Fire services, surveyors and inspection firms need to look at roofs, masts and scenes from the air, in rain, from a vehicle with little room. We want a folding coaxial camera drone (two rotors on one axis) to sell to them from our catalogue. One person carries it in a bag, sets it up by hand and flies it within minutes. Batteries and payloads are changed in the field, often with gloves on. The satellite receiver must see the sky, and the camera the ground.

The camera is a bought stabilised unit: 0.64 kg, 24 V, 20 W, hung by four M3 screws on a 52 mm circle. It needs 115 mm of free height below its mounting face.

We assemble and test in our own shop, which has machining and electronics benches. Regular suppliers cover castings, forgings, sheet metal, extrusion, composites, plastics, rubber, printing, springs and circuit boards.

| Need | Target or limit |
|---|---|
| Volume | 300 a year |
| Payload: all carried besides the core body and one battery | 3.0 kg |
| Flight time with that payload | 0.27 h (16 min) |
| Supply | 44.4 V nominal, about 1,000 W in hover |
| Mass ready to fly, with one battery and camera | 5.5 kg at most |
| Rotors open | 720 mm across at most |
| In the bag, legs off | 230 mm across, 630 mm long at most |
| Weather | IP56 |
| Touchdown | 1 m/s sink at full load, no damage |
| Changing a module | no tools, 5 N m of hand torque at most |
| Rotor shake reaching the camera | one third at most |
| Works cost without camera | 5,000 euros |

The designer's answer:

## What full payload asks of the rotors

I allow 3.2 kg for core and battery. With 3.0 kg of payload that makes 6.2 kg, or 61 N of thrust.

Rotors 648 mm across sweep 0.33 m². Ideal hover power is 61^1.5 / √(2 × 1.225 × 0.33) = about 530 W, so 1,000 W at the battery asks for 53% overall. At 500 mm the same efficiency would need 1,300 W.

I take 4,000 rpm as top speed. A blade of 27 g with its centre at 177 mm then pulls 0.027 × 0.177 × 419² = 840 N. The other cases are a tilting moment at the lower rotor, estimated at 13 N m, and a 1 m/s touchdown, estimated at 30 N m on a leg's root.

## Getting power past two rotors

| Choice | Taken | Alternative | Why it loses |
|---|---|---|---|
| Drive | fixed hollow mast, a ring motor for each rotor | concentric shafts driven from below | a battery on top would send 1,000 / 44.4 = 23 A through slip rings, or need a third, fixed tube inside |
| Steering | only the lower hub tilts; speed gives climb, torque difference gives yaw | collective and cyclic pitch on both rotors | six servos against two, and a second swashplate |
| 24 cells | 20 upright, 4 lying below | all upright in one layer | a shell of about 116 mm, against 107 |
| | | two upright layers | about 45 mm taller, with mass further from the rotors |
| Blades | moulded | laid-up carbon | 1,200 a year by hand, against the cost aim |

From the top the stack is receiver cap, battery, core, leg module and camera. The two motors sit back to back between the rotors, on one stator carrier inside a finned drum.

## The mast and its motors

The mast is 7075 tube, 15 mm outside and 11 inside, with a thick waist between the motors. Each bell turns on two 15 × 28 × 7 bearings. A locknut at each end clamps its half of the stack against the waist, so the sleeves stiffen the mast. The thin sleeves are stainless steel.

| Axis | Needs | Has |
|---|---|---|
| Each rotor, hover at 6.1 kg | 1.25 N m, estimated | 1.35 rated |
| Each rotor, 4,000 rpm | 1.25 × (4,000/3,200)² = 1.95 N m | 2.1 peak, from 0.083 N m/A at 26 A |
| Each servo | blade load, to be measured | 0.2 N m on an 18 mm horn = 11 N; 33 N at stall |
| Camera pan and tilt | its own load | drives in the bought unit |

## Steering with one rocking hub

The lower hub rocks 10° each way on two 6 mm pins in the bell. The 13 N m over 55.6 mm between bush centres puts 235 N on a pin. At a lever of 4.8 mm that is 53 MPa of bending.

The servo links act 27 mm from the swashplate's centre. For 10° of tilt, a horn swings asin(27 × sin 10° / 18) = 15°.

## Blades that hang, and legs in their way

Hinges 70 mm from the axis let the blades hang 7° off plumb. Their tips then stand 70 + 254 × sin 7° = 101 mm out, about 205 mm across. A spring and a magnet hold each blade to a peg. Spin lifts it, and a heel stops it 15° above level.

There is a price. Hanging upper blades cross the lower rotor's plane, and hanging lower blades reach between the legs. Both rotors must therefore start together in the direction that the skewed legs leave free. The lower one reverses once its blades are level.

The glass-filled nylon root is 14 × 6 mm. A 6 mm steel bush spreads the pull: 840 / (6 × 6) = 23 MPa. Across the hole it is 840 / (8 × 6) = 18 MPa, before the notch effect at its edge. Fatigue and creep of wet nylon there must still be worked out, then proved in long overspeed runs behind a guard; if they fall short, the root must grow.

## One joint for every module

Battery, cap and leg module share one interface. A fluted ring turns 45° under four ramped lugs, and blind-mate connectors carry power and data. A wave spring presses the base onto its spigot with 220 N. Less 35 N for the seal and about 30 N for a second battery hung below at full thrust, 155 N × 49 mm / 2 = 3.8 N m lifts an edge. With all 3.0 kg below it is about 3.4. The rotor brings an estimated 2.9.

## Battery, legs and camera

Twelve pairs of 3 Ah cells give 44.4 V, 6 Ah and 266 Wh. A second pack counts as 1.4 kg of payload, and locks on between core and leg module.

Legs are 14 × 12 carbon tubes on M14 studs. The 30 N m gives 190 MPa in the stud's 11.7 mm neck. With stud and foot a leg is about 470 mm long, so it fits the bag in one piece.

Four rubber balls of 2.5 N/mm carry the camera: √(10,000 / 0.64) / 2π = 20 Hz. At the lightest hover, near 45 Hz, a quarter of the shake passes.

## Making 300 a year

| Pieces | Material | Process and what it asks |
|---|---|---|
| Mast, bells, ferrules, swash ring | 7075-T6 | turned; all but the ferrules are then milled and drilled |
| Hubs, grips, swash rotor | 7075-T6 | milled; corners take a cutter's radius |
| Carrier, drum, deck, coupling, collar, outer spacers, click rings | 6061-T6 | turned; keyways broached, drum fins hobbed, ring flutes milled |
| Inner and swash spacers | stainless 304 | turned |
| Leg hub | A356 | investment cast, for its four skewed sockets |
| Blades | PA6-GF30 | moulded, one mould for each hand |
| Cap, dish, top spigot, covers, lower shell, dome halves, bases | PC | moulded; even walls and draft |
| Battery shell, end plates | PC V0 | moulded, then drilled |
| Cell cradle, tray and combs; servo frame | PA12 | powder printed, no tool |
| Rest fingers, hub lid | 5052-H32 | laser cut flat |
| Pitch link | acetal | milled |
| Fold springs; cell straps | 301 wire; plated DC01 | coiled; stamped |
| Thermal pads; cushion | silicone; foam | laser cut |
| Feet | EPDM | pressed in a mould |
| Boards | FR4 | etched and reflowed |

Motors, bearings, bushes, leg tubes, servos, cells, battery manager, autopilot, radio, receiver, connectors and camera are bought.

## Wires, water and order of work

The supply trunk, data bus and upper controller's signal lead run through the mast. Each motor's leads enter by a potted port. The controllers lie in sealed rooms at the mast's ends, on thermal pads against the deck and the top coupling. The motors stay open: air and rain pass coated windings and leave through drains.

Assembly starts at the mast's middle: carrier and drum, stators, bells, hubs. Swashplate and deck follow below, and collar and coupling above. Controllers, boards and shells close the core. Grips, modules, blades and legs come last. For service, modules unlock by hand, a blade comes off with one bolt, and a leg unscrews.

## Check against the brief

The model below doesn't have the lighter core that this section asks for; core weight, flight time, blade roots, start, bending modes and pack heat hold up its release.

| Target | Verdict |
|---|---|
| 300 a year | met by the processes chosen |
| 3.0 kg for 16 min | missed. 266 Wh / 1,000 W is 16 min with no reserve, and nothing for camera and avionics. A piece-by-piece estimate puts the whole drone 0.56 kg over budget, and the core's share of that costs more time. To the buyer: may a second pack be part of the 3.0 kg? 2 × 266 Wh lasts over 26 min even at 1,200 W, but leaves 1.6 kg for all else |
| 44.4 V | met |
| 1,000 W in hover | missed on that estimate: the budget's 6.2 kg already needs about 1,000 W. The motors reach their rated torque at 6.1 × 1.35 / 1.25 = 6.6 kg. The core must shed its share, and where has to be worked out. A lighter drone hovers with slower rotors, toward the first bending mode, as longer blades would |
| 5.5 kg ready to fly | met: 4.3 kg budgeted, 4.9 estimated |
| Rotors 720 mm | met: 648 |
| Camera's 115 mm of height | met: 225 mm from its mounting face to the ground |
| Bag 230 × 630 mm | met: about 205 × 565 |
| IP56 | to be tested |
| 1 m/s touchdown | to be tested. A one-leg landing's 30 N m is far over what lifts a module joint's edge, so its lugs must take it |
| 5 N m by hand | to be tested; about 4 estimated |
| Set up by hand within minutes, modules changed in gloves | to be timed with gloved users. Four legs screw in, at 13 / 1.5 = about 9 turns each; if hand-tight studs work loose, they need a lock that works without tools |
| Camera shake | to be tested; a quarter calculated |
| Cost | not costed. Moulded blades, one base mould for three places, one end-plate mould for two and identical dome halves serve it |

Weak spots that are still open:

- The start sequence is untried, and depends on rotor position sensing and a current limit. If either fails during a start, a broken blade can fly off. During a start, a controller therefore cuts its motor on a false Hall signal or an over-current, and the autopilot then stops the other. This rule ends before take-off, for in flight it would drop the drone. Starts are only by radio, from a distance. The cut-out must still be proved behind a guard.
- With a second battery under the core, the airframe's first bending mode is estimated at 71 to 79 Hz, against 67 turns a second at top speed. With one battery it is 86 to 91 Hz, just under the 95 blade passes a second of hover at 4.9 kg; at the budgeted 4.3 kg there are 2 × 45 = 90, right on that mode. Both need a tap test at the final weight. Resonance could bring the drone down: no free flight before that, and if a mode meets a speed the rotors hold, or its blade passes, the mast or its sleeves must change. That moves both modes, so both are then tapped again.
- The closed pack warms by nearly 40 K in a loaded flight: 24 × 11.3² × 0.014 = 43 W for 16 min into 1.1 kg of cells. Overheated cells can burn and a cut-out drops the drone, so the manager reports their temperature and the autopilot lands 10 K before the cut-out. At 1,200 W the pack warms by 40 / 16 × 1.2² = 3.6 K a minute, which leaves 2.8 minutes to come down; hot-day flights get shorter. The real rise is still to be measured.

design.py (build123d, millimetres) builds the pieces and their assembly, and ends with product, the parts list, where each made piece names the folder of its shop programs. Its other words: bodies: what moves as one, the first standing still; joins: how the copies of a body hold; joints: a tree, each at 0 in the pose drawn; after: joints that move first; holds_by: the pair that keeps a setting, or hand, or load; stops: copies that meet at the end of a range; loops: pins that close a linkage; springs: their two ends; cables: drawn only; order: each copy with the way it comes from, and how far; show: about six seconds of the product at work; bends: pressed aside as the other moves; yearly: how many are made in a year; spec: the ratings, loads, sizes and flows of such a product; turn: leaves its place by turning; drives: what moves each axis; tools: tool points with their payload; balances: it walks, flies, swims or balances. Part 1 of 4:

FILE: design.py
"""A folding coaxial camera drone, with receiver cap, battery, leg module and gimbal."""

import math
from functools import cache

from build123d import *


# ---------------------------------------------------------------- levels above the floor
BODY_R = 53
Z_LEG_HUB = 228
Z_CORE_BOTTOM = 279
Z_SEAM = 331
Z_DECK = 345
Z_SERVO = 354
Z_SWASH = 385
Z_MOTORS = 450
HUB_RISE = 43  # each rotor plane from the middle of the drum
Z_LOWER_HUB, Z_UPPER_HUB = Z_MOTORS - HUB_RISE, Z_MOTORS + HUB_RISE
Z_DISH = 513
Z_CORE_TOP = 545
BATTERY_PITCH = 110
Z_BATTERY_TOP = Z_CORE_TOP + BATTERY_PITCH
WALL = 2
DRAFT = 1

# ---------------------------------------------------------------- pose
UPPER_AZIMUTH, LOWER_AZIMUTH, CAMERA_PAN = 304, 235, -18
HANG = 7  # a folded blade stands this far off plumb
CONING = 15  # and may rise this far over level; coning and full cyclic take 9

# ---------------------------------------------------------------- click ring interface, measured from the shoulder of the spigot
RING_R, RING_H = 54, 15
FLUTES, FLUTE_ARC, FLUTE_DEPTH, FLUTE_CUTTER, FLUTE_PHASE = 15, 7.5, 0.7, 6, 267
SPIGOT_R, SPIGOT_BORE_R, SPIGOT_H, SEAL_FLOOR = 50, 47, 10.1, 8.7
SEAL_LIP_R, SEAL_CORD = SPIGOT_BORE_R - 0.3, 2
FACE_Z = -0.5
LUGS, LUG_R, LUG_Z, LUG_H, LUG_W = 4, 51.9, 4, 3, 34
RAMP_L, RAMP_SLOPE = 20, 4
RING_LUG_R, RING_GROOVE_R, RING_LIP_R, RING_TOP, RING_GAP_ARC = 50.3, 52.2, 47.25, 14.7, 47
LOCK_TURN, STOP_AZIMUTH, STOP_D = 45, 90, 3
CLICK_AZIMUTH, CLICK_R, CLICK_D = 210, 46.7, 2.5
PLATE_Z, NECK_R, NECK_TOP = SPIGOT_H, 47, 15.1  # a base stands on the spigot's rim
PLATE_TOP, CLICK_Z = PLATE_Z + WALL, NECK_TOP - CLICK_D / 2
# A wave spring under the locked ring's lip presses the base onto that rim with 220 N. Less the seal's 35 N and a battery's 30 N at full thrust,
# no edge lifts below 3.8 N m; the rotor's greatest moment puts 2.9 N m on a joint.
WAVE_R, WAVE_W, WAVE_T, WAVES, WAVE_FITTED, WAVE_H = 49.3, 1.6, 0.6, 10, 1.1, 1.5
LIP_Z = PLATE_TOP + WAVE_FITTED
PLUG_R, PLUG_FLAT, INDEX_L, INDEX_T, INDEX_TOP = 37, 26, 48, 1.8, 9.8  # a base rides on the index rib until its flat lines up
BASE_SCREWS, BASE_SCREW_R = 6, 43.2
GUIDE_Y, GUIDE_D, GUIDE_L, GUIDE_TIP = 41, 4, 20, 14.5
CONTACT_Y, CONTACT_L, CONTACT_W, CONTACT_CORNER_R, CONTACT_SCREW_X = -35.5, 33, 13, 2, 13.5
CONNECTOR_L, CONNECTOR_W, CONNECTOR_H, CONNECTOR_WIPE = 20, 7, 8, 1.9  # mated, they keep 0.5 of spare travel
BOARD_T, WIRE_PAD_X, PLUG_H = 1.6, 8, 4.3
SIDE_MOUTH_Y, SIDE_MOUTH_Z, UPRIGHT_PLUG_Y = -2.6, 1.5, -2  # the bus sockets on a spigot's board and on a base's
TERMINAL_W, TERMINAL_H, LUG_T, BARREL_D, BARREL_L, BARREL_X = 7, 4, 0.8, 3.6, 5, 5.2  # screw terminals and the cable lugs on them
TAP_PILOT, SMALL_PILOT = 2.4, 1.8  # for 2.9 and 2.2 thread-forming screws
KNURL = 0.08  # an insert's mean size over its hole

# ---------------------------------------------------------------- cap and battery
CAP_H, CAP_CROWN_R, CAP_EDGE_R = 21, 140, 10
CAP_WEBS = (5.5, 114.5, 185.5, 294.5)  # each stands beside a boss of the base
RECEIVER_R, RECEIVER_H, PATCH_W, PATCH_H, RECEIVER_SEAT = 22, 13, 25, 8, 9  # it hangs under the crown, as far from the cells as it can
COMPASS_AT, COMPASS_DROP = (-13, 2), 2  # in the receiver, where the pack's field at 23 A is under 3 uT, against the Earth's 20
SHELL_H, SHELL_FOOT_R, SHELL_DRAFT = BATTERY_PITCH - NECK_TOP, 52.5, 0.5
SHELL_TOP_R = SHELL_FOOT_R + SHELL_H * math.tan(math.radians(SHELL_DRAFT))
LID_SCREWS, LID_SCREW_PHASE, LID_SCREW_DROP, LID_H, LID_R, LID_INSERT_D = 6, 15, 4.7, 7.7, 51.2, 3.5
LID_INSERT_L, LID_INSERT_THREAD_L = 5.5, 4.8  # closed at the inner end
CUSHION_D, CUSHION_T, TRAY_GAP = 40, 6, 0.5  # foam takes up the height of the cell block
CELL_D, CELL_L, CELL_PITCH, POCKET_D = 18.5, 65, 19.5, 18.7  # 18650 cells
OUTER_CELLS = 13
OUTER_CELL_R = CELL_PITCH / 2 / math.sin(math.pi / OUTER_CELLS)
STRAP_L, STRAP_W, STRAP_R, STRAP_T = 28, 10, 2, 0.3
COMB_R, COMB_T, COMB_SET = 37, 6, 6  # the outer cells are bonded into scallops in its rim
TRAY_R, TRAY_FLOOR, TRAY_POST_H, CELL_VENT_D, WIRE_WAY_R, WIRE_WAY_D = 50.4, 1, 5, 9, 46.6, 5.2
TRAY_PANEL_R, TRAY_PANEL_T, LUG_POCKET_D, LOOP_WELL_W, LOOP_WELL_Y = 46, 0.8, 18, 60, -20.5
PACK_TERMINAL_X, SHELF_T, MANAGER_L, MANAGER_W = 27, 1.2, 52, 36
RELIEF_D, RELIEF_HEAD_D, RELIEF_Z = 12, 13.6, 10.5  # on the far side of the pack
Z_TRAY = Z_BATTERY_TOP - LID_H - TRAY_GAP - TRAY_FLOOR
Z_TRAY_PANEL = Z_TRAY + TRAY_FLOOR + TRAY_PANEL_T
Z_CRADLE = Z_TRAY - CELL_L - 4 * STRAP_T
LYING_DROP = TRAY_FLOOR + CELL_D / 2 + 0.05
SHELF_DROP = LYING_DROP + POCKET_D / 2 + SHELF_T

# ---------------------------------------------------------------- mast and the stack on it
MAST_R, MAST_BORE_R, Z_MAST_FOOT, MAST_L, MAST_THREAD_L = 7.5, 5.5, 333, 195, 7.5
WAIST_R, WAIST_STOP_R = 9.4, 10.5  # the mast is thick between the motors' bearings
SLIDE_R = MAST_R + 0.015
COLLAR_R, SPACER_R = 11, 9.4
KEY_W, KEY_L, KEY_SINK, KEYWAY_DEPTH = 3, 6, 1.2, 1.9
KEY_SEATS = ((MAST_R, 350), (WAIST_R, Z_MOTORS), (MAST_R, 517.3))
PORT_D, PORT_RISE = 6, 8
Z_COUPLING, Z_TOP_NUT, Z_LEDGE, BAND_H = 513.5, 521.5, 532, 16
CUP_R, CUP_WALL, CUP_FLOOR = 39, 1.2, (6.2, 4)  # the upper controller's room, and its floor at hub and rim
LEDGE_SCREW_R, SPIGOT_SEAT, SPIGOT_SCREWS, DISH_SCREWS = 43.5, 3, (45, 135, 225, 315), (0, 120, 240)
TOP_SEAL_BORE, TOP_SEAL_CORD, TOP_SEAL_GAP = 98, 2, 1.55
DISH_H, DISH_EDGE_R, DISH_VENTS, DISH_VENT_W, DISH_VENT_H = 16, 7, 60, 2.6, 1.5

# ---------------------------------------------------------------- motors, measured from the middle of the drum
DRUM_H, DRUM_BORE_R, FINS, FIN_MODULE = 28, 49.5, 105, 1
FLANGE_T, WEB_T, SEAT_R, SEAT_BORE_R = 5, 8, 20, 17.5
FLANGE_DRAINS, FLANGE_DRAIN_D, FLANGE_DRAIN_R = 8, 4, 46  # rain runs through both motors and out below
STATOR_R, STATOR_Z, STATOR_H, SLOTS, POLES = 32, 11.5, 10, 24, 28
BEARING_R, BEARING_W, INNER_BEARING_Z, OUTER_BEARING_Z = 14, 7, 17, 31  # 6902
BEARINGS_END, BEARING_SEAT_R = OUTER_BEARING_Z + BEARING_W, BEARING_R - 0.01
BELL_R, BELL_TOP, CAN_R, CAN_TOP, BELL_NECK_R, HUB_SEAT_R = 37, 29, 35, 27, 20.5, 19.5
BOSS_X, BOSS_W, BOSS_FILLET_R, BOSS_BLANK_R = 23, 12, 3.5, 24  # two square bosses on the bell, inside the hub
TRUNNION_D, TRUNNION_L, TRUNNION_SEAT = 6, 24, 8  # they are reamed in line, and a feathering pin is pressed this deep into each
PIN_PRESS = 0.03  # the feathering and hinge pins are ground h6, to run in their bushes; their seats are reamed this much under
BELL_DRAINS, BELL_DRAIN_D, BELL_DRAIN_R = 4, 4, 26.5  # with its magnet ring the lower bell is a cup; these let the rain out, behind the hub
CLIP_T, CLIP_GROOVE_R = 1.2, 14.7  # DIN 472 for a 28 bore
COVER_SCREW_R, COVER_SCREW_PHASE, COVER_TOP, COVER_HOLE_R, COVER_R = 44.3, 22.5, 22.5, 37.8, 52.7
COVER_SEAT, COVER_RIM = FLANGE_T / 2 + 3, DRUM_H / 2 + 0.2  # only its bosses bear

# ---------------------------------------------------------------- motor controllers: one in the top mount, one under the deck
ESC_R, ESC_HOLE_R, ESC_LEAD_HOLE_D = 38.5, 13, 11
PAD_T, PAD_GAP, PAD_HOLE_D = 0.6, 0.5, 7.6  # washers set the gap, so the pad is squeezed by a sixth
TERMINAL_R, PHASES, POLES_AT = 17.4, (102, 152, 202), (240, 285)
POLE_LUG_TURNS = ((-60, 20), (60, -20))
PLUG_CIRCLE_R, SIGNAL_PLUG_AT, HALL_PLUG_AT = 33.3, 332, 72

# ---------------------------------------------------------------- hubs, grips and blades
ROTOR_R, HINGE_R = 324, 70
HUB_T, HUB_SIDE, HUB_SIDE_L, ARM_W, ARM_ROOT = 10, 27, 11, 26, 36
FORK_GAP, FORK_FLOOR, PIN_D = 13.1, HINGE_R - 6.5, 5
# Flanged bushes to ISO 3547: bore, outside, length and flange. The hub and the grips only rock, so they are plain
FEATHER_BUSH, HINGE_BUSH, BUSH_FLANGE_T = (TRUNNION_D, 8, 8, 12), (PIN_D, 7, 7, 10), 1
SHIM_T, FEATHER_PLAY = 0.25, 0.05  # the shims are picked to centre the hub and leave this play
FEATHER_SEAT = BOSS_X + SHIM_T + FEATHER_PLAY + BUSH_FLANGE_T
FEATHER_SEAT_END = FEATHER_SEAT + FEATHER_BUSH[2] - BUSH_FLANGE_T
ARM_BORE_D, FEATHER_BORE_R, RECESS_W, RECESS_R = 8.1, 22.5, 17, 2  # a recess at each end of a hub's bore takes the bell's boss
SLOT_H, ARM_SLOT, CHEEK_SLOT, CHEEK_FLOOR = 4, (39, 59), (17.5, 27), 18
LINK_Y, LINK_T, LINK_EYE_R, LINK_L, HORN_W, LINK_PIN_D = 30, 4, 3.5, 11, 12, 2
GRIP_W, GRIP_L, GRIP_END_R, BOLT_X, ROOT_T, ROOT_W, BLADE_SLOT_X = 11, 27.5, 3, 18, 6, 14, 9
BLADE_SLOT_H = ROOT_T + 0.1  # the bolt draws the fork shut
ROOT_END, ROOT_CORNER_R, ROOT_BUSH_D, SPRING_SLOT_W, SPRING_SLOT_X, SPRING_POCKET_X = 10.2, 5, 6, 4, 2.5, 6
MAGNET_D, MAGNET_T, MAGNET_SINK = 4, 1.5, 0.1  # it holds the folded grip to its peg
WIRE_D, COIL_R, COIL_PITCH, COILS, HUB_LEG, GRIP_LEG, HUB_LEG_DIP, SPRING_PRELOAD = 0.5, 3.1, 0.6, 4, 11, 7, 2, 60
FINGER_T, FINGER_SCREWS, PEG_D, PEG_L, PEG_REACH = 4, ((41.2, 1.5), (47.2, -1.8)), 4, 20, 24.7
BLADE_ROWS = [  # from the hinge: leading edge, trailing edge, twist, thickness, edge thickness, camber
    (28, ROOT_W / 2, ROOT_W / 2, 0, ROOT_T, ROOT_T, 0), (32, 7, 7, 2.5, 5.8, 5.4, 0), (37, 8.1, 8.8, 8.5, 5.3, 3.6, 0.1),
    (44, 13, 16, 14, 4.6, 1.7, 0.5), (53, 18, 24.5, 17.5, 4.2, 1, 1.1), (63, 19.5, 26.5, 18, 4.1, 0.9, 1.4),
    (78, 19.5, 26.5, 17.5, 4, 0.9, 1.5), (98, 18, 24.8, 16, 3.7, 0.9, 1.5), (121, 15.8, 22.8, 14, 3.4, 0.9, 1.4),
    (144, 13.6, 20.9, 12.4, 3.1, 0.9, 1.3), (167, 11.3, 19, 11, 2.8, 0.9, 1.1), (190, 8.9, 17.2, 10, 2.4, 0.9, 0.9),
    (211, 6.6, 15.5, 9, 2.1, 0.9, 0.7), (228, 4.7, 14.1, 8.4, 1.8, 0.9, 0.6), (240, 3, 13.1, 8, 1.6, 0.9, 0.5),
    (248, 0.6, 12.5, 8, 1.4, 0.9, 0.3), (252, -2.4, 12.2, 8, 1.2, 0.9, 0.2), (ROTOR_R - HINGE_R, -6, 12, 8, 1, 0.9, 0.1)]

# ---------------------------------------------------------------- swashplate and servos
SWASH_FLAT, SWASH_ARM_DROP, SWASH_FLANGE_T, SWASH_SEAT_R, SWASH_BEARING_R, SWASH_BEARING_W = 22, 8, 5, 15, 18.5, 4
BALL_R, BALL_W, RACE_R, RACE_W = 11, 12, 13, 9  # spherical plain bearing to ISO 12240, series E
BOND = 0.015  # room for retaining compound: these thin rings would not bear a press fit
STAND_OFF, BALL_FACE, ROD_END_L = 5, 2.3, 10
SWASH_SPACER_L, SWASH_TILT, SERVO_SWING = 21, 10, 15
SERVO_X, HORN_L, SERVO_SCREWS, SERVO_W = 18, 18, (-8.5, 19.5), 12
LINK_R = SWASH_FLAT + STAND_OFF
DECK_T, DECK_R, DECK_RIM_R, DECK_RIM_H, FRAME_T, POST_R, POST_L = 2.5, 50, 45.85, 8, 2.5, 34.5, 25
DECK_CORE_T = 5.5  # inside its rim the deck is thicker, for the mast bends it there
POSTS, GROMMET_AT, GROMMET_D = (45, 135, 225, 315), (-17, -17), 7
SERVO_LEAD_D, SERVO_LANES = 1.8, ((0.9, -0.9), (-0.9, 0.9))
DECK_SCREWS, Z_DECK_SCREW = (56, 146, 236, 326), 338
STAY_L, STAY_DIP, ANCHOR_T = 31, 8, 3
CARRIER_BOARD_R, CARRIER_FLAT, PILOT_W, PILOT_H, PILOT_SCREW, RADIO_X = 43, 39, 38, 22, 15, 30
Z_LOWER_ESC = Z_DECK - DECK_CORE_T - PAD_GAP
Z_CARRIER_BOARD = Z_LOWER_ESC - POST_L - 2 * BOARD_T
# Plugs on top stand at the rim; the terminals and the lower shell's plugs are underneath.
BUS_PLUG, ESC_PLUGS, SERVO_PLUGS, SERVO_PLUG_H = (0, -34), ((11, -34), (-11, -34)), ((-35.5, 6), (-35.5, -6)), 8
# Each terminal's two lugs lie along x, and their wires leave toward the flat. However a lug turns, it stays 2.5 mm from the autopilot and 13 from the other pole.
CARRIER_TERMINALS, BUTTON_PLUG = ((14, -29), (-14, -29)), (-32.5, -15.5)

# ---------------------------------------------------------------- lower body
LOWER_R, LOWER_NECK_R, LOWER_BORE_R = 52.5, 49, 46
DOME_H, DOME_EDGE_R, DOME_HOLE_R, DOME_SPLIT, DRAINS = 65, 24, 36, 222, 72
VENT_BAND_AZIMUTH, VENT_BAND_SLOTS, VENT_BAND_H = 41, 19, 2.8  # behind, the drains run further down the shell
DOME_SCREWS = ((46.5, 18.5, 0), (40.5, 57.5, 45))  # off the axis, above the seam, and the slope of its notch
PANEL_AZIMUTH, PANEL_W, PANEL_H, PANEL_R, Z_BUTTON, BUTTON_D = 281, 21, 12, 53.3, 330, 8
BUTTON_L = 7  # short enough to pass the carrier board

# ---------------------------------------------------------------- leg module and camera
FOOT_SPREAD, FOOT_R, FOOT_SLEEVE = 300, 8, 16
LEG_D, LEG_BORE, LEG_MOUTH = 14, 12, (-1, -63, 246)
SOCKET_R, SOCKET_L, STUD_D, STUD_L, NUT_AF, NUT_H, LEG_PLUG_L = 9.5, 20, 14, 13, 22, 5, 25
STUD_PITCH, STUD_NECK_D, STUD_NECK_L = 1.5, 11.7, 2.5
HUB_LID_T, HUB_LID_BORE_R, LEG_HUB_WALL, HUB_SCREW_SINK, SOCKET_PAD_R = 1, NECK_R - WALL, 2.5, 5, 46.5
LEG_HUB_H, LEG_HUB_FLOOR = Z_CORE_BOTTOM - NECK_TOP - HUB_LID_T - Z_LEG_HUB, 2.5
CAMERA_SCREW_R, CAMERA_GAP, SLEEVE_D, SLEEVE_FLANGE_D, SLEEVE_FLANGE_T, CAMERA_CABLE_HOLE_D = 26, 3, 4, 12, 0.8, 16
# The camera hangs on four hollow balls of 2.5 N/mm: it sags 0.6 mm and bounces at 20 Hz, so it feels a quarter of the rotors' 45 Hz and a twentieth of their 90.
ISOLATOR_R, ISOLATOR_WALL, ISOLATOR_H, ISOLATOR_HOLE_D, ISOLATOR_BORE = 9, 1.4, 13.5, 10, 8
Z_TILT, YOKE_R, HEAD_W, HEAD_R, FACE_Y, BACK_Y, CHIN = 166, 35.5, 51, 32, -30, 38, -40
WINDOWS, BEZEL = ((0, 5, 37), (-15, -28, 14), (0.5, -29, 9), (13.5, -29, 11)), 1.8  # across, up, diameter
YOKE_SCREWS, YOKE_SCREW_D = ((-28, 44), (-28, 15), (-8, -19), (28, 44), (28, 15)), 2.6  # bearing, height
ARCH_R, ARCH_SLOPE, HEAD_SEAM_Y, SEAM_W = 120, 15, 3, 0.6


def polar(r, angle):
    return r * math.cos(math.radians(angle)), r * math.sin(math.radians(angle))


def radial(angle, r, z):
    """A place on the body's side whose z points outward."""
    return Rot(0, 0, angle) * Pos(r, 0, z) * Rot(0, 90, 0)


def corners(points):
    """A closed outline of (r, z) or (r, z, chamfer), with its chamfers drawn."""
    out = []
    for before, p, after in zip(points[-1:] + points, points, points[1:] + points):
        for q in (before, after) if len(p) > 2 else ():
            share = p[2] / math.dist(p[:2], q[:2])
            out.append((p[0] + (q[0] - p[0]) * share, p[1] + (q[1] - p[1]) * share))
        out += [p] * (len(p) == 2)
    return out


def section(points):
    """The half section of a round piece."""
    with BuildSketch(Plane.XZ) as half:
        with BuildLine():
            Polyline(*corners(points), close=True)
        make_face()
    return half.sketch


def sleeve(bore_r, r, z0, z1, edge=0.3):
    return [(bore_r, z0, edge), (r, z0, edge), (r, z1, edge), (bore_r, z1, edge)]


def arc_slot(r, start, sweep, width):
    with BuildSketch() as slot:
        SlotArc(Edge.make_circle(r, start_angle=start, end_angle=start + sweep), width)
    return slot.sketch


UP = (Align.CENTER, Align.CENTER, Align.MIN)
DOWN = (Align.CENTER, Align.CENTER, Align.MAX)
CUT = Mode.SUBTRACT
FLIP = Rot(0, 180, 0)
TAN_DRAFT = math.tan(math.radians(DRAFT))
SLIGHT = 0.01  # the least draft, a little over half a degree


def post(d, z0, z1, places, mode=Mode.ADD, draft=False):
    """Round bosses or holes from z0 to z1 at the given places; drafted ones narrow toward z1."""
    h = abs(z1 - z0)
    with Locations(*[Pos(x, y, z0) * (FLIP if z1 < z0 else Rot()) for x, y in places]):
        if draft:
            Cone(d / 2, d / 2 - h * TAN_DRAFT, h, align=UP, mode=mode)
        else:
            Cylinder(d / 2, h, align=UP, mode=mode)


def countersunk(d, depth, places):
    """Clearance holes for ISO 10642 screws, along each place's -z."""
    with Locations(*places):
        CounterSinkHole(d / 2 + 0.2, 1.12 * d + 0.05, depth, counter_sink_angle=90)


AXIS = [(0, 0)]
BASE_SCREW_SPOTS = [polar(BASE_SCREW_R, k * 360 / BASE_SCREWS) for k in range(BASE_SCREWS)]
CONTACT_SPOTS = [(s * CONTACT_SCREW_X, CONTACT_Y) for s in (-1, 1)]
COVER_SPOTS = [polar(COVER_SCREW_R, COVER_SCREW_PHASE + 90 * k) for k in range(4)]
POST_SPOTS = [polar(POST_R, a) for a in POSTS]
PILOT_SPOTS = [(i * PILOT_SCREW, j * PILOT_SCREW) for i in (-1, 1) for j in (-1, 1)]
LID_SCREW_AZIMUTHS = [LID_SCREW_PHASE + k * 360 / LID_SCREWS for k in range(LID_SCREWS)]
CAMERA_SPOTS = [polar(CAMERA_SCREW_R, 45 + 90 * k) for k in range(4)]

# ================================================================ the click ring interface

RING_SECTION = [(RING_LUG_R, 0.1, 0.5), (RING_R, 0.1, 0.3), (RING_R, RING_TOP, 0.3), (RING_LIP_R, RING_TOP, 0.2), (RING_LIP_R, LIP_Z),
                (RING_GROOVE_R, LIP_Z), (RING_GROOVE_R, LUG_Z), (RING_LUG_R, LUG_Z)]


def make_click_ring():
    with BuildPart() as ring:
        revolve(section(RING_SECTION), Axis.Z)
        for k in range(FLUTES):
            start = FLUTE_PHASE - FLUTE_ARC / 2 + k * 360 / FLUTES
            extrude(arc_slot(RING_R - FLUTE_DEPTH + FLUTE_CUTTER / 2, start, FLUTE_ARC, FLUTE_CUTTER), RING_H, dir=(0, 0, 1), mode=CUT)
        for k in range(LUGS):  # gaps that let the spigot's lugs through
            start = (k + 0.5) * 360 / LUGS - RING_GAP_ARC / 2
            extrude(arc_slot(RING_GROOVE_R - FLUTE_CUTTER / 2 - 0.02, start, RING_GAP_ARC, FLUTE_CUTTER), LUG_Z + 1, dir=(0, 0, 1), mode=CUT)
        lip = Pos(0, 0, PLATE_TOP - 1)
        extrude(lip * arc_slot(NECK_R, STOP_AZIMUTH - LOCK_TURN, LOCK_TURN, STOP_D), RING_H, dir=(0, 0, 1), mode=CUT)
        post(CLICK_D, PLATE_TOP - 1, RING_H, [polar(CLICK_R + 0.05, CLICK_AZIMUTH)], CUT)
    return ring.part


def make_wave_spring():
    """It lies about z = 0, with its gap in a trough on +x."""
    quarter, swing = 90 / WAVES, (WAVE_H - WAVE_T) / 2
    stations = [Rot(0, 0, k * quarter / 2) * Pos(WAVE_R, 0, -swing * math.cos(k * math.pi / 4)) * Rot(90, 0, 0) for k in range(1, 8 * WAVES)]
    with BuildPart() as spring:
        for station in stations:
            with BuildSketch(Plane(station)):
                Rectangle(WAVE_W, WAVE_T)
        loft()
    return spring.part


@cache
def spigot():
    """The male half of the interface: face, sealed spigot, ramped lugs, and index rib, and seats for the contact board and the guide pin."""
    inside, lean = FACE_Z - WALL, SPIGOT_H * SLIGHT
    with BuildPart() as lug:
        revolve(Rot(0, 0, -30) * section([(SPIGOT_R - 1, LUG_Z), (LUG_R, LUG_Z), (LUG_R, LUG_Z + LUG_H, 0.8), (SPIGOT_R - 1, LUG_Z + LUG_H)]), Axis.Z, 60)
        Box(3 * LUG_R, LUG_W, 3 * SPIGOT_H, mode=Mode.INTERSECT)
        with Locations(Pos(SPIGOT_R, LUG_W / 2 - RAMP_L, LUG_Z) * Rot(RAMP_SLOPE, 0, 0)):  # the ramp squeezes the seal, then the spring
            Box(20, RAMP_L + 4, 3, align=(Align.CENTER, Align.MIN, Align.MAX), mode=CUT)
    with BuildPart() as end:
        revolve(section([(0, inside), (SPIGOT_R, inside), (SPIGOT_R, 0), (SPIGOT_R - lean, SPIGOT_H), (SPIGOT_R - 1, SPIGOT_H), (SPIGOT_R - 1, SEAL_FLOOR),
                         (SPIGOT_BORE_R, SEAL_FLOOR, 0.3), (SPIGOT_BORE_R - lean, FACE_Z), (0, FACE_Z)]), Axis.Z)
        with PolarLocations(0, LUGS):
            add(lug.part)
        with BuildSketch(Plane.XY.offset(FACE_Z)):
            with Locations((0, -PLUG_FLAT - 0.2 - INDEX_T / 2)):
                Rectangle(INDEX_L, INDEX_T)
        extrude(amount=INDEX_TOP - FACE_Z, taper=DRAFT)
        post(5, FACE_Z, FACE_Z + 5, CONTACT_SPOTS, draft=True)
        post(SMALL_PILOT, inside, FACE_Z + 4, CONTACT_SPOTS, CUT)
        with Locations((0, CONTACT_Y, inside)):
            Box(CONNECTOR_L + 0.5, CONNECTOR_W + 0.5, WALL, align=UP, mode=CUT)
        post(8.2, inside, -LID_H, [(0, GUIDE_Y)], draft=True)
        post(GUIDE_D + 0.1, GUIDE_TIP - GUIDE_L, FACE_Z, [(0, GUIDE_Y)], CUT)
    return end.part


def skirt(r, wall, depth):
    return section([(r - wall + depth * SLIGHT, -depth), (r - depth * SLIGHT, -depth, 0.5), (r, 0), (r - wall, 0)])


def plug_outline(inset, z):
    with BuildSketch(Plane.XY.offset(z)) as outline:
        Circle(PLUG_R - inset)
        with Locations((0, inset - PLUG_FLAT)):
            Rectangle(2 * PLUG_R, PLUG_R, align=(Align.CENTER, Align.MAX), mode=CUT)
        fillet(outline.vertices().group_by(Axis.Y)[0], 4 - inset)
    return outline.sketch


def make_module_base():
    """The female half of the interface, under cap and battery, and on top of the leg hub."""
    pilot_r, pilot_top = WAVE_R - WAVE_W / 2 - 0.2, LIP_Z - 0.3  # a step centres the wave spring
    with BuildPart() as base:
        revolve(section([(0, PLATE_Z), (SEAL_LIP_R - 1.7, PLATE_Z), (SEAL_LIP_R - 1.7, PLATE_Z - 2.5), (SEAL_LIP_R, PLATE_Z - 2.5, 0.5),
                         (SEAL_LIP_R, PLATE_Z), (SPIGOT_R, PLATE_Z), (SPIGOT_R, PLATE_TOP), (pilot_r, PLATE_TOP), (pilot_r, pilot_top, 0.2), (NECK_R, pilot_top),
                         (NECK_R, NECK_TOP, 0.3), (NECK_R - WALL, NECK_TOP), (NECK_R - WALL, PLATE_TOP), (0, PLATE_TOP)]), Axis.Z)
        loft([plug_outline(PLATE_Z * TAN_DRAFT, 0), plug_outline(0, PLATE_Z)], ruled=True)
        loft([plug_outline(WALL + PLATE_Z * TAN_DRAFT, WALL), plug_outline(WALL, PLATE_TOP)], ruled=True, mode=CUT)
        post(6.2, PLATE_Z, 5.5, BASE_SCREW_SPOTS, draft=True)
        post(6.4, PLATE_TOP, NECK_TOP, BASE_SCREW_SPOTS)
        post(TAP_PILOT + 0.1, NECK_TOP, 7, BASE_SCREW_SPOTS, CUT, draft=True)
        post(5, PLATE_Z, PLATE_Z - 5, CONTACT_SPOTS, draft=True)
        post(SMALL_PILOT, PLATE_TOP, PLATE_Z - 3.7, CONTACT_SPOTS, CUT)
        with Locations((0, CONTACT_Y, PLATE_Z)):
            Box(CONNECTOR_L + 0.5, CONNECTOR_W + 0.5, WALL, align=UP, mode=CUT)
        post(7.6, PLATE_TOP, GUIDE_TIP + 2, [(0, GUIDE_Y)], draft=True)
        post(4, PLATE_TOP, NECK_TOP, [(0, NECK_R - WALL - 0.5)])
        post(GUIDE_D + 0.7, PLATE_Z, GUIDE_TIP + 0.5, [(0, GUIDE_Y)], CUT, draft=True)
        with Locations((0, GUIDE_Y, PLATE_Z)):  # the pin's lead-in
            Cone(GUIDE_D / 2 + 1.5, GUIDE_D / 2, 1.5, align=UP, mode=CUT)
        post(STOP_D - 0.1, PLATE_TOP, NECK_TOP - 0.3, [polar(NECK_R, STOP_AZIMUTH)])
        post(4, PLATE_TOP, NECK_TOP, [polar(NECK_R - 2.2, CLICK_AZIMUTH)])
        post(CLICK_D + 0.05, CLICK_Z - CLICK_D / 2, NECK_TOP, [polar(CLICK_R, CLICK_AZIMUTH)], CUT)
    return base.part


def make_contact_board():
    with BuildPart() as board:
        with BuildSketch():
            RectangleRounded(CONTACT_L, CONTACT_W, CONTACT_CORNER_R)
        extrude(amount=BOARD_T)
        post(2.4, 0, BOARD_T, [(x, 0) for x, _ in CONTACT_SPOTS], CUT)
    return board.part


def make_base_board():
    """A base has room over its board, so this one's bus socket stands upright."""
    with BuildPart() as board:
        add(make_contact_board())
    return board.part


def make_connector():
    with BuildPart() as connector:  # two power blades and the signal contacts
        Box(CONNECTOR_L, CONNECTOR_W, CONNECTOR_H, align=DOWN)
        with Locations((0, 0, -CONNECTOR_H)):  # the tongue that is left wipes along its mate's
            Box(CONNECTOR_L, CONNECTOR_W, CONNECTOR_WIPE, align=(Align.CENTER, Align.MAX, Align.MIN), mode=CUT)
        chamfer(connector.edges().group_by(Axis.Z)[0], 0.4)
    return connector.part


def make_terminal():
    with BuildPart() as terminal:
        Box(TERMINAL_W, TERMINAL_W, TERMINAL_H, align=UP)
        post(3, 0, TERMINAL_H, AXIS, CUT)
    return terminal.part


def make_cable_lug():
    """A flag lug: its wire leaves along y."""
    with BuildPart() as lug:
        post(6.4, 0, LUG_T, AXIS)
        Box(BARREL_X, 4, LUG_T, align=(Align.MIN, Align.CENTER, Align.MIN))
        with Locations(Pos(BARREL_X, 0, BARREL_D / 2 + 0.1) * Rot(90, 0, 0)):
            Cylinder(BARREL_D / 2, BARREL_L)
        post(3.2, 0, LUG_T, AXIS, CUT)
    return lug.part


# ================================================================ cap and battery

def cap_section(inset):
    r, crown = BODY_R - inset, CAP_CROWN_R - inset
    with BuildSketch(Plane.XZ) as half:
        Polygon((0, 0), (r, 0), (r - CAP_H * TAN_DRAFT, CAP_H), (0, CAP_H), align=None)
        with Locations((0, CAP_H - CAP_CROWN_R)):
            Circle(crown, mode=Mode.INTERSECT)
        fillet([v for v in half.vertices() if v.X > 1 and v.Y > 1], CAP_EDGE_R - inset)
    return half.sketch


def make_cap():
    with BuildPart() as seat:  # a square rib round the receiver's patch, to which its ground plane is bonded
        with BuildSketch(Plane.XY.offset(RECEIVER_SEAT)):
            RectangleRounded(PATCH_W + 2.7, PATCH_W + 2.7, 1.4)
        extrude(amount=CAP_H, taper=-SHELL_DRAFT)
        with BuildSketch(Plane.XY.offset(RECEIVER_SEAT)):
            Rectangle(PATCH_W + 0.5, PATCH_W + 0.5)
        extrude(amount=CAP_H, taper=SHELL_DRAFT, mode=CUT)
        revolve(cap_section(WALL / 2), Axis.Z, mode=Mode.INTERSECT)
    with BuildPart() as cap:
        revolve(cap_section(0), Axis.Z)
        revolve(cap_section(WALL), Axis.Z, mode=CUT)
        # a rib that is bonded to the base's neck, and four webs that centre and clock it
        revolve(section([(NECK_R - 1.9, 0), (NECK_R - 0.6, 0), (NECK_R - 0.45, 11.3), (NECK_R - 2.05, 12)]), Axis.Z)
        with BuildSketch(Plane.XY.offset(12.6)):
            with Locations(*[Rot(0, 0, a) * Pos(NECK_R - 2.9, 0) for a in CAP_WEBS]):
                Rectangle(3.4, 1.6)
        extrude(amount=-12.6, taper=SHELL_DRAFT)
        with BuildSketch():
            with Locations(*[Rot(0, 0, a) * Pos(NECK_R - 3.3, 0) for a in CAP_WEBS]):
                Rectangle(2.3, 1.3)
        extrude(amount=-2)
        add(seat.part)
    return cap.part


def shell_moulding():
    with BuildPart() as shell:
        revolve(section([(0, 0), (SHELL_FOOT_R, 0, 0.4), (SHELL_TOP_R, SHELL_H), (SHELL_TOP_R - WALL, SHELL_H), (SHELL_FOOT_R - WALL, WALL), (0, WALL)]), Axis.Z)
        with BuildSketch():  # the floor is a rim with six ears
            Circle(NECK_R - WALL)
            RectangleRounded(69.6, 67, 3)
            with Locations(*BASE_SCREW_SPOTS):
                Circle(4.2, mode=CUT)
        extrude(amount=WALL, mode=CUT)
        post(3.3, 0, WALL, BASE_SCREW_SPOTS, CUT)
    return shell.part


LID_SCREW_Z = SHELL_H - LID_SCREW_DROP
LID_SCREW_R = SHELL_FOOT_R + LID_SCREW_Z * math.tan(math.radians(SHELL_DRAFT))
RELIEF = radial(90, SHELL_FOOT_R + RELIEF_Z * math.tan(math.radians(SHELL_DRAFT)), RELIEF_Z)


def make_battery_shell():
    with BuildPart() as shell:
        add(shell_moulding())
        countersunk(2.5, 3, [radial(a, LID_SCREW_R, LID_SCREW_Z) for a in LID_SCREW_AZIMUTHS])
        with Locations(RELIEF):
            CounterSinkHole(RELIEF_D / 2 + 0.05, RELIEF_HEAD_D / 2 + 0.05, 4, counter_sink_angle=90)
    return shell.part


def make_relief_vent():
    with BuildPart() as vent:
        bore, cone = RELIEF_D / 2 - 1.2, (RELIEF_HEAD_D - RELIEF_D) / 2
        revolve(section([(bore, -5), (RELIEF_D / 2, -5, 0.3), (RELIEF_D / 2, -cone), (RELIEF_HEAD_D / 2, 0), (0, 0), (0, -0.5), (bore, -0.5)]), Axis.Z)
    return vent.part


def end_plate_moulding():
    with BuildPart() as plate:
        add(spigot())
        revolve(skirt(LID_R, WALL, LID_H), Axis.Z)
        with BuildSketch(Plane.XY.offset(FACE_Z - 1)):
            with Locations(*[Rot(0, 0, a) * Pos(LID_R - 2.6, 0) for a in LID_SCREW_AZIMUTHS]):
                Rectangle(3.6, 7)
        extrude(amount=-LID_H - FACE_Z + 1, taper=DRAFT)
    return plate.part


def make_end_plate():
    """It closes the battery's top, and the core's bottom."""
    with BuildPart() as plate:
        add(end_plate_moulding())
        with Locations(*[radial(a, LID_R, -LID_SCREW_DROP) for a in LID_SCREW_AZIMUTHS]):
            Hole(LID_INSERT_D / 2, 6)
    return plate.part


CELL_STEP = 360 / OUTER_CELLS
OUTER = [polar(OUTER_CELL_R, 90 + k * CELL_STEP) for k in range(OUTER_CELLS)]
INNER = {a: polar(CELL_PITCH, a) for a in range(30, 360, 60)}
# Twelve parallel pairs in series. The chain of upright cells runs down one side, back through the middle and down the other,
# so that it encloses little area; the lying cells are the last two pairs.
CHAIN = [*OUTER[1:7], INNER[270], INNER[330], INNER[30], (0, 0), INNER[210], INNER[150], INNER[90], OUTER[0], *OUTER[:6:-1]]
LYING_X = [28.3, 9.7, -9.7, -28.3]
CUSP_X = (LYING_X[0] + LYING_X[1]) / 2
WAY_AZIMUTHS = [270 + k * CELL_STEP for k in (-2, -1, 0, 1)]
WIRE_WAYS = [polar(WIRE_WAY_R, a) for a in WAY_AZIMUTHS]
PACK_TERMINALS = [(s * PACK_TERMINAL_X, 0) for s in (-1, 1)]


def make_cell_comb():
    """Two of these keep every can 1 mm from the next, and leave both faces of the block open for welding."""
    with BuildPart() as comb:
        Cylinder(COMB_R, COMB_T, align=UP)
        post(POCKET_D, 0, COMB_T, CHAIN, CUT)
    return comb.part


def cover_outline(r):
    """Its wire ways are open at the rim, so the finished block slides down past the base's leads."""
    with BuildSketch() as outline:
        Circle(r)
        with Locations(*CHAIN):
            Circle(CELL_VENT_D / 2, mode=CUT)
        with Locations(*[Rot(0, 0, a) * Pos(WIRE_WAY_R + 4, 0) for a in WAY_AZIMUTHS]):
            SlotCenterToCenter(8, WIRE_WAY_D, mode=CUT)
    return outline.sketch


def cell_cover():
    """An insulating floor with a vent under each cell, and posts that stand between the outer ones."""
    with BuildPart() as cover:
        extrude(cover_outline(TRAY_R), -TRAY_FLOOR)
        post(WIRE_WAY_D, 0, TRAY_POST_H, [polar(WIRE_WAY_R + 0.5, 270 + k * CELL_STEP) for k in range(2, OUTER_CELLS - 2)])
    return cover.part


def make_cell_tray():
    with BuildPart() as tray:
        add(cell_cover())
        extrude(cover_outline(TRAY_PANEL_R), -TRAY_FLOOR - TRAY_PANEL_T)  # thicker inside the lid's skirt, where it spreads the cushion's load
        post(LUG_POCKET_D, -TRAY_FLOOR, -TRAY_FLOOR - TRAY_PANEL_T, PACK_TERMINALS, CUT)
        with Locations((0, LOOP_WELL_Y, -TRAY_FLOOR)):  # a well for the bus lead's slack
            Box(LOOP_WELL_W, TRAY_R, TRAY_PANEL_T, align=(Align.CENTER, Align.MAX, Align.MAX), mode=CUT)
        post(8.5, 0, TRAY_POST_H, PACK_TERMINALS)
        post(4, -TRAY_FLOOR, TRAY_POST_H - 1, PACK_TERMINALS, CUT)
    return tray.part


def make_cell_cradle():
    foot, shelf = Z_CRADLE - (Z_CORE_TOP + NECK_TOP + WALL), MANAGER_L + 4
    with BuildPart() as cradle:
        add(cell_cover())
        with BuildSketch(Plane.XZ.offset(MANAGER_W / 2 - 3), Plane.XZ.offset(-MANAGER_W / 2)):
            with Locations((0, -TRAY_FLOOR)):
                Rectangle(90, foot - TRAY_FLOOR, align=(Align.CENTER, Align.MAX))
                Rectangle(shelf, SHELF_DROP - TRAY_FLOOR, align=(Align.CENTER, Align.MAX))
            with Locations(*[(s * CUSP_X, -LYING_DROP) for s in (-1, 1)]):  # a bay for each lying pair
                SlotCenterToCenter(LYING_X[0] - LYING_X[1], CELL_D + 0.1, mode=CUT)
        extrude(amount=3)
        with Locations((0, 0, -SHELF_DROP)):  # the manager's shelf, and the wall between the pairs
            Box(shelf, MANAGER_W, SHELF_T, align=UP)
            Box(0.8, MANAGER_W, SHELF_DROP - TRAY_FLOOR, align=UP)
    return cradle.part


def make_cushion():
    with BuildPart() as cushion:
        Cylinder(CUSHION_D / 2, CUSHION_T, align=UP)
    return cushion.part


def make_cell_strap():
    with BuildPart() as strap:
        with BuildSketch():
            RectangleRounded(STRAP_L, STRAP_W, STRAP_R)
        extrude(amount=STRAP_T)
    return strap.part


def make_cell():
    with BuildPart() as cell:
        revolve(section([(0, 0), (CELL_D / 2, 0, 0.4), (CELL_D / 2, CELL_L - 1.2, 0.4), (3.3, CELL_L - 1.2), (3.3, CELL_L), (0, CELL_L)]), Axis.Z)
    return cell.part


def make_battery_manager():
    with BuildPart() as module:
        Box(MANAGER_L, MANAGER_W, 3, align=DOWN)
        with Locations((0, 0, -3)):
            Box(48, 24, 3.5, align=DOWN)
    return module.part


def make_receiver():
    with BuildPart() as module:  # ceramic patch and ground plane, and under them the board
        Cylinder(RECEIVER_R, RECEIVER_H, align=DOWN)
        Box(PATCH_W, PATCH_W, PATCH_H, align=UP)
        post(8, -RECEIVER_H, -COMPASS_DROP, [COMPASS_AT], CUT)  # the compass lies at the end of this opening in the housing
    return module.part


# ================================================================ top mount and mast

def above(level, points):
    return [(p[0], p[1] - level, *p[2:]) for p in points]


Z_BAND = Z_CORE_TOP - BAND_H
COUPLING_SECTION = above(Z_COUPLING, [
    (SLIDE_R, Z_COUPLING, 0.4), (COLLAR_R, Z_COUPLING, 0.3), (COLLAR_R, Z_TOP_NUT - CUP_FLOOR[0]), (CUP_R + CUP_WALL, Z_TOP_NUT - CUP_FLOOR[1]), (CUP_R + CUP_WALL, Z_BAND - 2),
    (BODY_R - 2.2, Z_BAND - 2, 0.4), (BODY_R - 2.2, Z_BAND), (BODY_R, Z_BAND, 0.3), (BODY_R, Z_CORE_TOP, 0.3), (LID_R, Z_CORE_TOP, 0.4), (LID_R, Z_LEDGE),
    (CUP_R, Z_LEDGE, 0.5), (CUP_R, Z_TOP_NUT), (SLIDE_R, Z_TOP_NUT, 0.4)])


def keyway(z0, z1, bore_r=MAST_R):
    with Locations((0, 0, z0)):
        Box(bore_r + KEYWAY_DEPTH, KEY_W, z1 - z0, align=(Align.MIN, Align.CENTER, Align.MIN), mode=CUT)


def make_top_coupling():
    with BuildPart() as coupling:
        revolve(section(COUPLING_SECTION), Axis.Z)
        keyway(0, Z_TOP_NUT - Z_COUPLING)
        post(3, 0, Z_LEDGE - Z_COUPLING, [polar(LEDGE_SCREW_R, a) for a in SPIGOT_SCREWS] + POST_SPOTS, CUT)
        post(3.3, 0, Z_LEDGE - Z_COUPLING, [polar(LEDGE_SCREW_R, a) for a in DISH_SCREWS], CUT)
    return coupling.part


SPIGOT_SPOTS, SPIGOT_FOOT = [polar(LEDGE_SCREW_R, a) for a in SPIGOT_SCREWS], Z_LEDGE - Z_CORE_TOP


def make_top_spigot():
    r, seat, lip = LID_R - 0.1, SPIGOT_FOOT + TOP_SEAL_GAP, TOP_SEAL_BORE / 2 - 0.2
    with BuildPart() as top:  # its skirt squeezes an O-ring onto the coupling's ledge
        add(spigot())
        revolve(section([(lip - 1.2, 0), (r, 0), (r + seat * SLIGHT, seat), (lip, seat), (lip, SPIGOT_FOOT + 0.3), (lip - 1.07, SPIGOT_FOOT + 0.3)]), Axis.Z)
        post(9.8, FACE_Z - 1, SPIGOT_FOOT, SPIGOT_SPOTS, draft=True)
        post(3.4, SPIGOT_FOOT, FACE_Z, SPIGOT_SPOTS, CUT)
        post(6.3, FACE_Z, SPIGOT_FOOT + SPIGOT_SEAT, SPIGOT_SPOTS, CUT, draft=True)
    return top.part


def dish_section(inset):
    r = BODY_R - inset
    with BuildSketch(Plane.XZ) as half:
        Polygon((0, inset), (r - (DISH_H - inset) * TAN_DRAFT, inset), (r, DISH_H), (0, DISH_H), align=None)
        fillet([v for v in half.vertices() if v.X > 1 and v.Y < DISH_H / 2], DISH_EDGE_R - inset)
    return half.sketch

def make_top_dish():
    spots = [polar(LEDGE_SCREW_R, a) for a in DISH_SCREWS]
    with BuildPart() as dish:
        revolve(dish_section(0), Axis.Z)
        revolve(dish_section(WALL), Axis.Z, mode=CUT)
        post(2 * COLLAR_R + 0.6, 0, WALL, AXIS, CUT)
        post(6.2, WALL - 0.5, DISH_H - 2, spots, draft=True)
        post(TAP_PILOT + 0.1, DISH_H - 2, 4, spots, CUT, draft=True)
        with Locations((0, 0, DISH_H)), PolarLocations(BODY_R - 1, DISH_VENTS, 180 / DISH_VENTS):
            Box(4, DISH_VENT_W, DISH_VENT_H, align=DOWN, mode=CUT)
    return dish.part


WAIST_FOOT, WAIST_TOP, WAIST_STOP = Z_MOTORS - INNER_BEARING_Z, Z_MOTORS + INNER_BEARING_Z, Z_MOTORS - WEB_T / 2
# The stator carrier stops on the waist's step; each locknut draws one motor's bearings, and all that follows them, against an end of the waist.
# At 18 N m a nut gives 6 kN, so the sleeves stay shut up to 30 N m of bending (the rotor gives 13) and bend with the mast.
# The thin ones are of steel. With a second battery under the core, the airframe's first mode is then 71 to 79 Hz, as the module joints give or not:
# over the rotors' greatest 67 turns a second. With one battery it is 86 to 91 Hz, under the 95 blade passes of that mass's hover.
MAST_SECTION = above(Z_MAST_FOOT, [
    (MAST_BORE_R, Z_MAST_FOOT, 0.5), (MAST_R, Z_MAST_FOOT, 0.7), (MAST_R, WAIST_FOOT), (WAIST_R, WAIST_FOOT), (WAIST_R, WAIST_FOOT + 1), (WAIST_STOP_R, WAIST_FOOT + 2.5),
    (WAIST_STOP_R, WAIST_STOP, 0.2), (WAIST_R, WAIST_STOP), (WAIST_R, WAIST_TOP, 0.3), (MAST_R, WAIST_TOP), (MAST_R, Z_MAST_FOOT + MAST_L, 0.7), (MAST_BORE_R, Z_MAST_FOOT + MAST_L, 0.5)])


def ports(middle, reach):
    """One for each motor, through the wall on +y."""
    with Locations(*[radial(90, 0, middle + s * PORT_RISE) for s in (-1, 1)]):
        Cylinder(PORT_D / 2, reach, align=UP, mode=CUT)


def make_mast():
    with BuildPart() as mast:  # M15 x 1 at both ends for KM2 locknuts
        revolve(section(MAST_SECTION), Axis.Z)
        for r, z in KEY_SEATS:
            with BuildSketch(Plane.YZ.offset(r - KEY_SINK)):
                with Locations((0, z - Z_MAST_FOOT)):
                    SlotOverall(KEY_L, KEY_W, rotation=90)
            extrude(amount=KEY_SINK, mode=CUT)
        ports(Z_MOTORS - Z_MAST_FOOT, WAIST_STOP_R + 1)
    return mast.part


def make_key():
    with BuildPart() as key:
        with BuildSketch(Plane.YZ):
            SlotOverall(KEY_L, KEY_W, rotation=90)
        extrude(amount=KEY_W)
    return key.part


def make_locknut():
    with BuildPart() as nut:
        revolve(section([(MAST_R, 0), (12.5, 0, 0.3), (12.5, 5, 1.5), (MAST_R, 5)]), Axis.Z)
        with PolarLocations(12.5, 4):
            Box(4, 4, 5, align=UP, mode=CUT)
    return nut.part


COLLAR_L = Z_COUPLING - Z_MOTORS - BEARINGS_END
COLLAR_SECTION = [(SLIDE_R, 0, 0.3), (SPACER_R, 0, 0.3), (SPACER_R, 2), (COLLAR_R, 3.6), (COLLAR_R, COLLAR_L, 0.3), (SLIDE_R, COLLAR_L, 0.3)]
INNER_SPACER_SECTION = sleeve(SLIDE_R, SPACER_R, 0, OUTER_BEARING_Z - INNER_BEARING_Z - BEARING_W)
OUTER_SPACER_SECTION = sleeve(12.5, BEARING_R - 0.06, 0, OUTER_BEARING_Z - INNER_BEARING_Z - BEARING_W)
SWASH_SPACER_SECTION = [(SLIDE_R, 0, 0.2), (SPACER_R, 0, 0.7), (SPACER_R, SWASH_SPACER_L, 0.2), (SLIDE_R, SWASH_SPACER_L, 0.2)]  # the wide chamfer clears the tilted race


def make_collar():
    with BuildPart() as collar:
        revolve(section(COLLAR_SECTION), Axis.Z)
    return collar.part


def make_port_seal():
    """Silicone poured round the wires: it keeps them off the port's edges, and the motor's water out of the mast."""
    with BuildPart() as seal:
        with Locations(radial(90, 0, 0)):
            Cylinder(PORT_D / 2 - 0.02, WAIST_R, align=UP)
        Cylinder(WAIST_R, PORT_D, mode=Mode.INTERSECT)
        Cylinder(MAST_BORE_R, PORT_D, mode=CUT)
    return seal.part


def make_inner_spacer():
    with BuildPart() as spacer:
        revolve(section(INNER_SPACER_SECTION), Axis.Z)
    return spacer.part


def make_outer_spacer():
    with BuildPart() as spacer:
        revolve(section(OUTER_SPACER_SECTION), Axis.Z)
    return spacer.part


def make_swash_spacer():
    with BuildPart() as spacer:
        revolve(section(SWASH_SPACER_SECTION), Axis.Z)
    return spacer.part


# ================================================================ motors

CARRIER_HALF = [(DRUM_BORE_R + 0.045, FLANGE_T / 2, 0.3), (SEAT_R + 1, FLANGE_T / 2), (SEAT_R + 1, STATOR_Z), (SEAT_R - 0.02, STATOR_Z),
                (SEAT_R - 0.02, STATOR_Z + STATOR_H, 0.5), (SEAT_BORE_R, STATOR_Z + STATOR_H, 0.3), (SEAT_BORE_R, WEB_T / 2), (WAIST_R - 0.015, WEB_T / 2, 0.3)]
CARRIER_SECTION = [(p[0], -p[1], *p[2:]) for p in CARRIER_HALF[::-1]] + CARRIER_HALF
CARRIER_SPOTS = [polar(COVER_SCREW_R, COVER_SCREW_PHASE + 45 * k) for k in range(8)]
DRAIN_SPOTS = [polar(FLANGE_DRAIN_R, k * 360 / FLANGE_DRAINS) for k in range(FLANGE_DRAINS)]


def make_stator_carrier():
    """Its flange leads both stators' heat to the finned drum."""
    with BuildPart() as carrier:
        revolve(section(CARRIER_SECTION), Axis.Z)
        keyway(-WEB_T / 2, WEB_T / 2, WAIST_R)
        ports(0, SEAT_R + 2)
        post(FLANGE_DRAIN_D, -FLANGE_T, FLANGE_T, DRAIN_SPOTS, CUT)
        post(2.5, -FLANGE_T, FLANGE_T, CARRIER_SPOTS, CUT)
    return carrier.part


FIN_PITCH_R = FINS * FIN_MODULE / 2
DRUM_SECTION = [(DRUM_BORE_R, -DRUM_H / 2, 0.4), (FIN_PITCH_R + FIN_MODULE, -DRUM_H / 2, 0.6), (FIN_PITCH_R + FIN_MODULE, DRUM_H / 2, 0.6), (DRUM_BORE_R, DRUM_H / 2, 0.4),
                (DRUM_BORE_R, -FLANGE_T / 2), (DRUM_BORE_R - 0.8, -FLANGE_T / 2), (DRUM_BORE_R - 0.8, -FLANGE_T / 2 - 1.5), (DRUM_BORE_R, -FLANGE_T / 2 - 1.5)]


def make_drum():
    """The cooling fins are hobbed."""
    with BuildPart() as drum:
        revolve(section(DRUM_SECTION), Axis.Z)
        with BuildSketch():
            with PolarLocations(FIN_PITCH_R, FINS, 180 / FINS):
                Polygon((-1.25, -0.33), (1.2, -1.27), (1.2, 1.27), (-1.25, 0.33), align=None)
        extrude(amount=DRUM_H, both=True, mode=CUT)
    return drum.part


BOSS_FOOT, HUB_SHOULDER, BELL_END = HUB_RISE - BOSS_W / 2, HUB_RISE - HUB_T / 2, HUB_RISE + BOSS_W / 2
BELL_SECTION = [(12.5, INNER_BEARING_Z - 1.5), (SEAT_BORE_R - 1, INNER_BEARING_Z - 1.5, 0.3), (SEAT_BORE_R - 1, CAN_TOP - 2), (CAN_R, CAN_TOP - 2, 0.3), (CAN_R, CAN_TOP), (BELL_R, CAN_TOP),
                (BELL_R, BELL_TOP, 1), (BELL_NECK_R, BELL_TOP), (BELL_NECK_R, BOSS_FOOT), (BOSS_BLANK_R, BOSS_FOOT), (BOSS_BLANK_R, BELL_END),
                (BEARING_SEAT_R, BELL_END, 0.5), (BEARING_SEAT_R, BEARINGS_END + 1.3), (CLIP_GROOVE_R, BEARINGS_END + 1.3), (CLIP_GROOVE_R, BEARINGS_END),
                (BEARING_SEAT_R, BEARINGS_END), (BEARING_SEAT_R, INNER_BEARING_Z), (12.5, INNER_BEARING_Z)]
BELL_STEPS = ((HUB_SEAT_R - 0.02, HUB_SHOULDER), (BELL_NECK_R, BOSS_FOOT))  # between the bosses: the upper hub's seat, and its shoulder
HUB_SCREW_AZIMUTHS = (90, 270)
BELL_DRAIN_SPOTS = [polar(BELL_DRAIN_R, (k + 0.5) * 360 / BELL_DRAINS) for k in range(BELL_DRAINS)]


def boss_outline(r):
    with BuildSketch() as outline:
        Circle(r)
        Rectangle(2 * BOSS_X, BOSS_W)
        fillet([v for v in outline.vertices() if abs(v.X) < r and abs(v.Y) > 1], BOSS_FILLET_R)
    return outline.sketch


def make_bell():
    """It takes either hub: the lower one's pins along x, or the upper one's screws along y.
    The rotor's greatest tilting moment, 13 N m, puts 235 N on a pin: 53 MPa of bending in its plain shank, 35 MPa on its seat and 6 in its bush."""
    with BuildPart() as bell:
        revolve(section(BELL_SECTION), Axis.Z)
        for r, z in BELL_STEPS:
            with BuildSketch(Plane.XY.offset(z)):
                Circle(BOSS_BLANK_R + 1)
                add(boss_outline(r), mode=CUT)
            extrude(amount=BELL_END - z, mode=CUT)
        with Locations(*[radial(a, BELL_NECK_R, HUB_RISE) for a in HUB_SCREW_AZIMUTHS]):
            Cylinder(1.5, BELL_NECK_R, align=DOWN, mode=CUT)
        with Locations(radial(0, 0, HUB_RISE)):
            Cylinder((TRUNNION_D - PIN_PRESS) / 2, 2 * BOSS_X, mode=CUT)
        post(BELL_DRAIN_D, CAN_TOP - 2, BELL_TOP, BELL_DRAIN_SPOTS, CUT)
    return bell.part


def make_stator():
    with BuildPart() as stator:
        post(2 * SEAT_R + 5, 0, STATOR_H, AXIS)
        with PolarLocations(STATOR_R - 1.2, SLOTS):
            Box(1, 6.6, STATOR_H, align=(Align.MIN, Align.CENTER, Align.MIN))
        with Locations((0, 0, -2.5)), PolarLocations(SEAT_R + 2, SLOTS):  # the coils
            Box(STATOR_R - SEAT_R - 3.2, 5.2, STATOR_H + 5, align=(Align.MIN, Align.CENTER, Align.MIN))
        post(2 * SEAT_R + 0.04, 0, STATOR_H, AXIS, CUT)
    return stator.part


def make_magnet_ring():
    with BuildPart() as ring:
        revolve(section([(CAN_R + 0.03, STATOR_Z - 0.5), (BELL_R - 0.2, STATOR_Z - 0.5), (BELL_R - 0.2, CAN_TOP), (CAN_R + 0.03, CAN_TOP)]), Axis.Z)
        with Locations((0, 0, STATOR_Z)), PolarLocations(STATOR_R + 0.5, POLES):
            Box(CAN_R - STATOR_R, 5.8, STATOR_H, align=(Align.MIN, Align.CENTER, Align.MIN))
    return ring.part
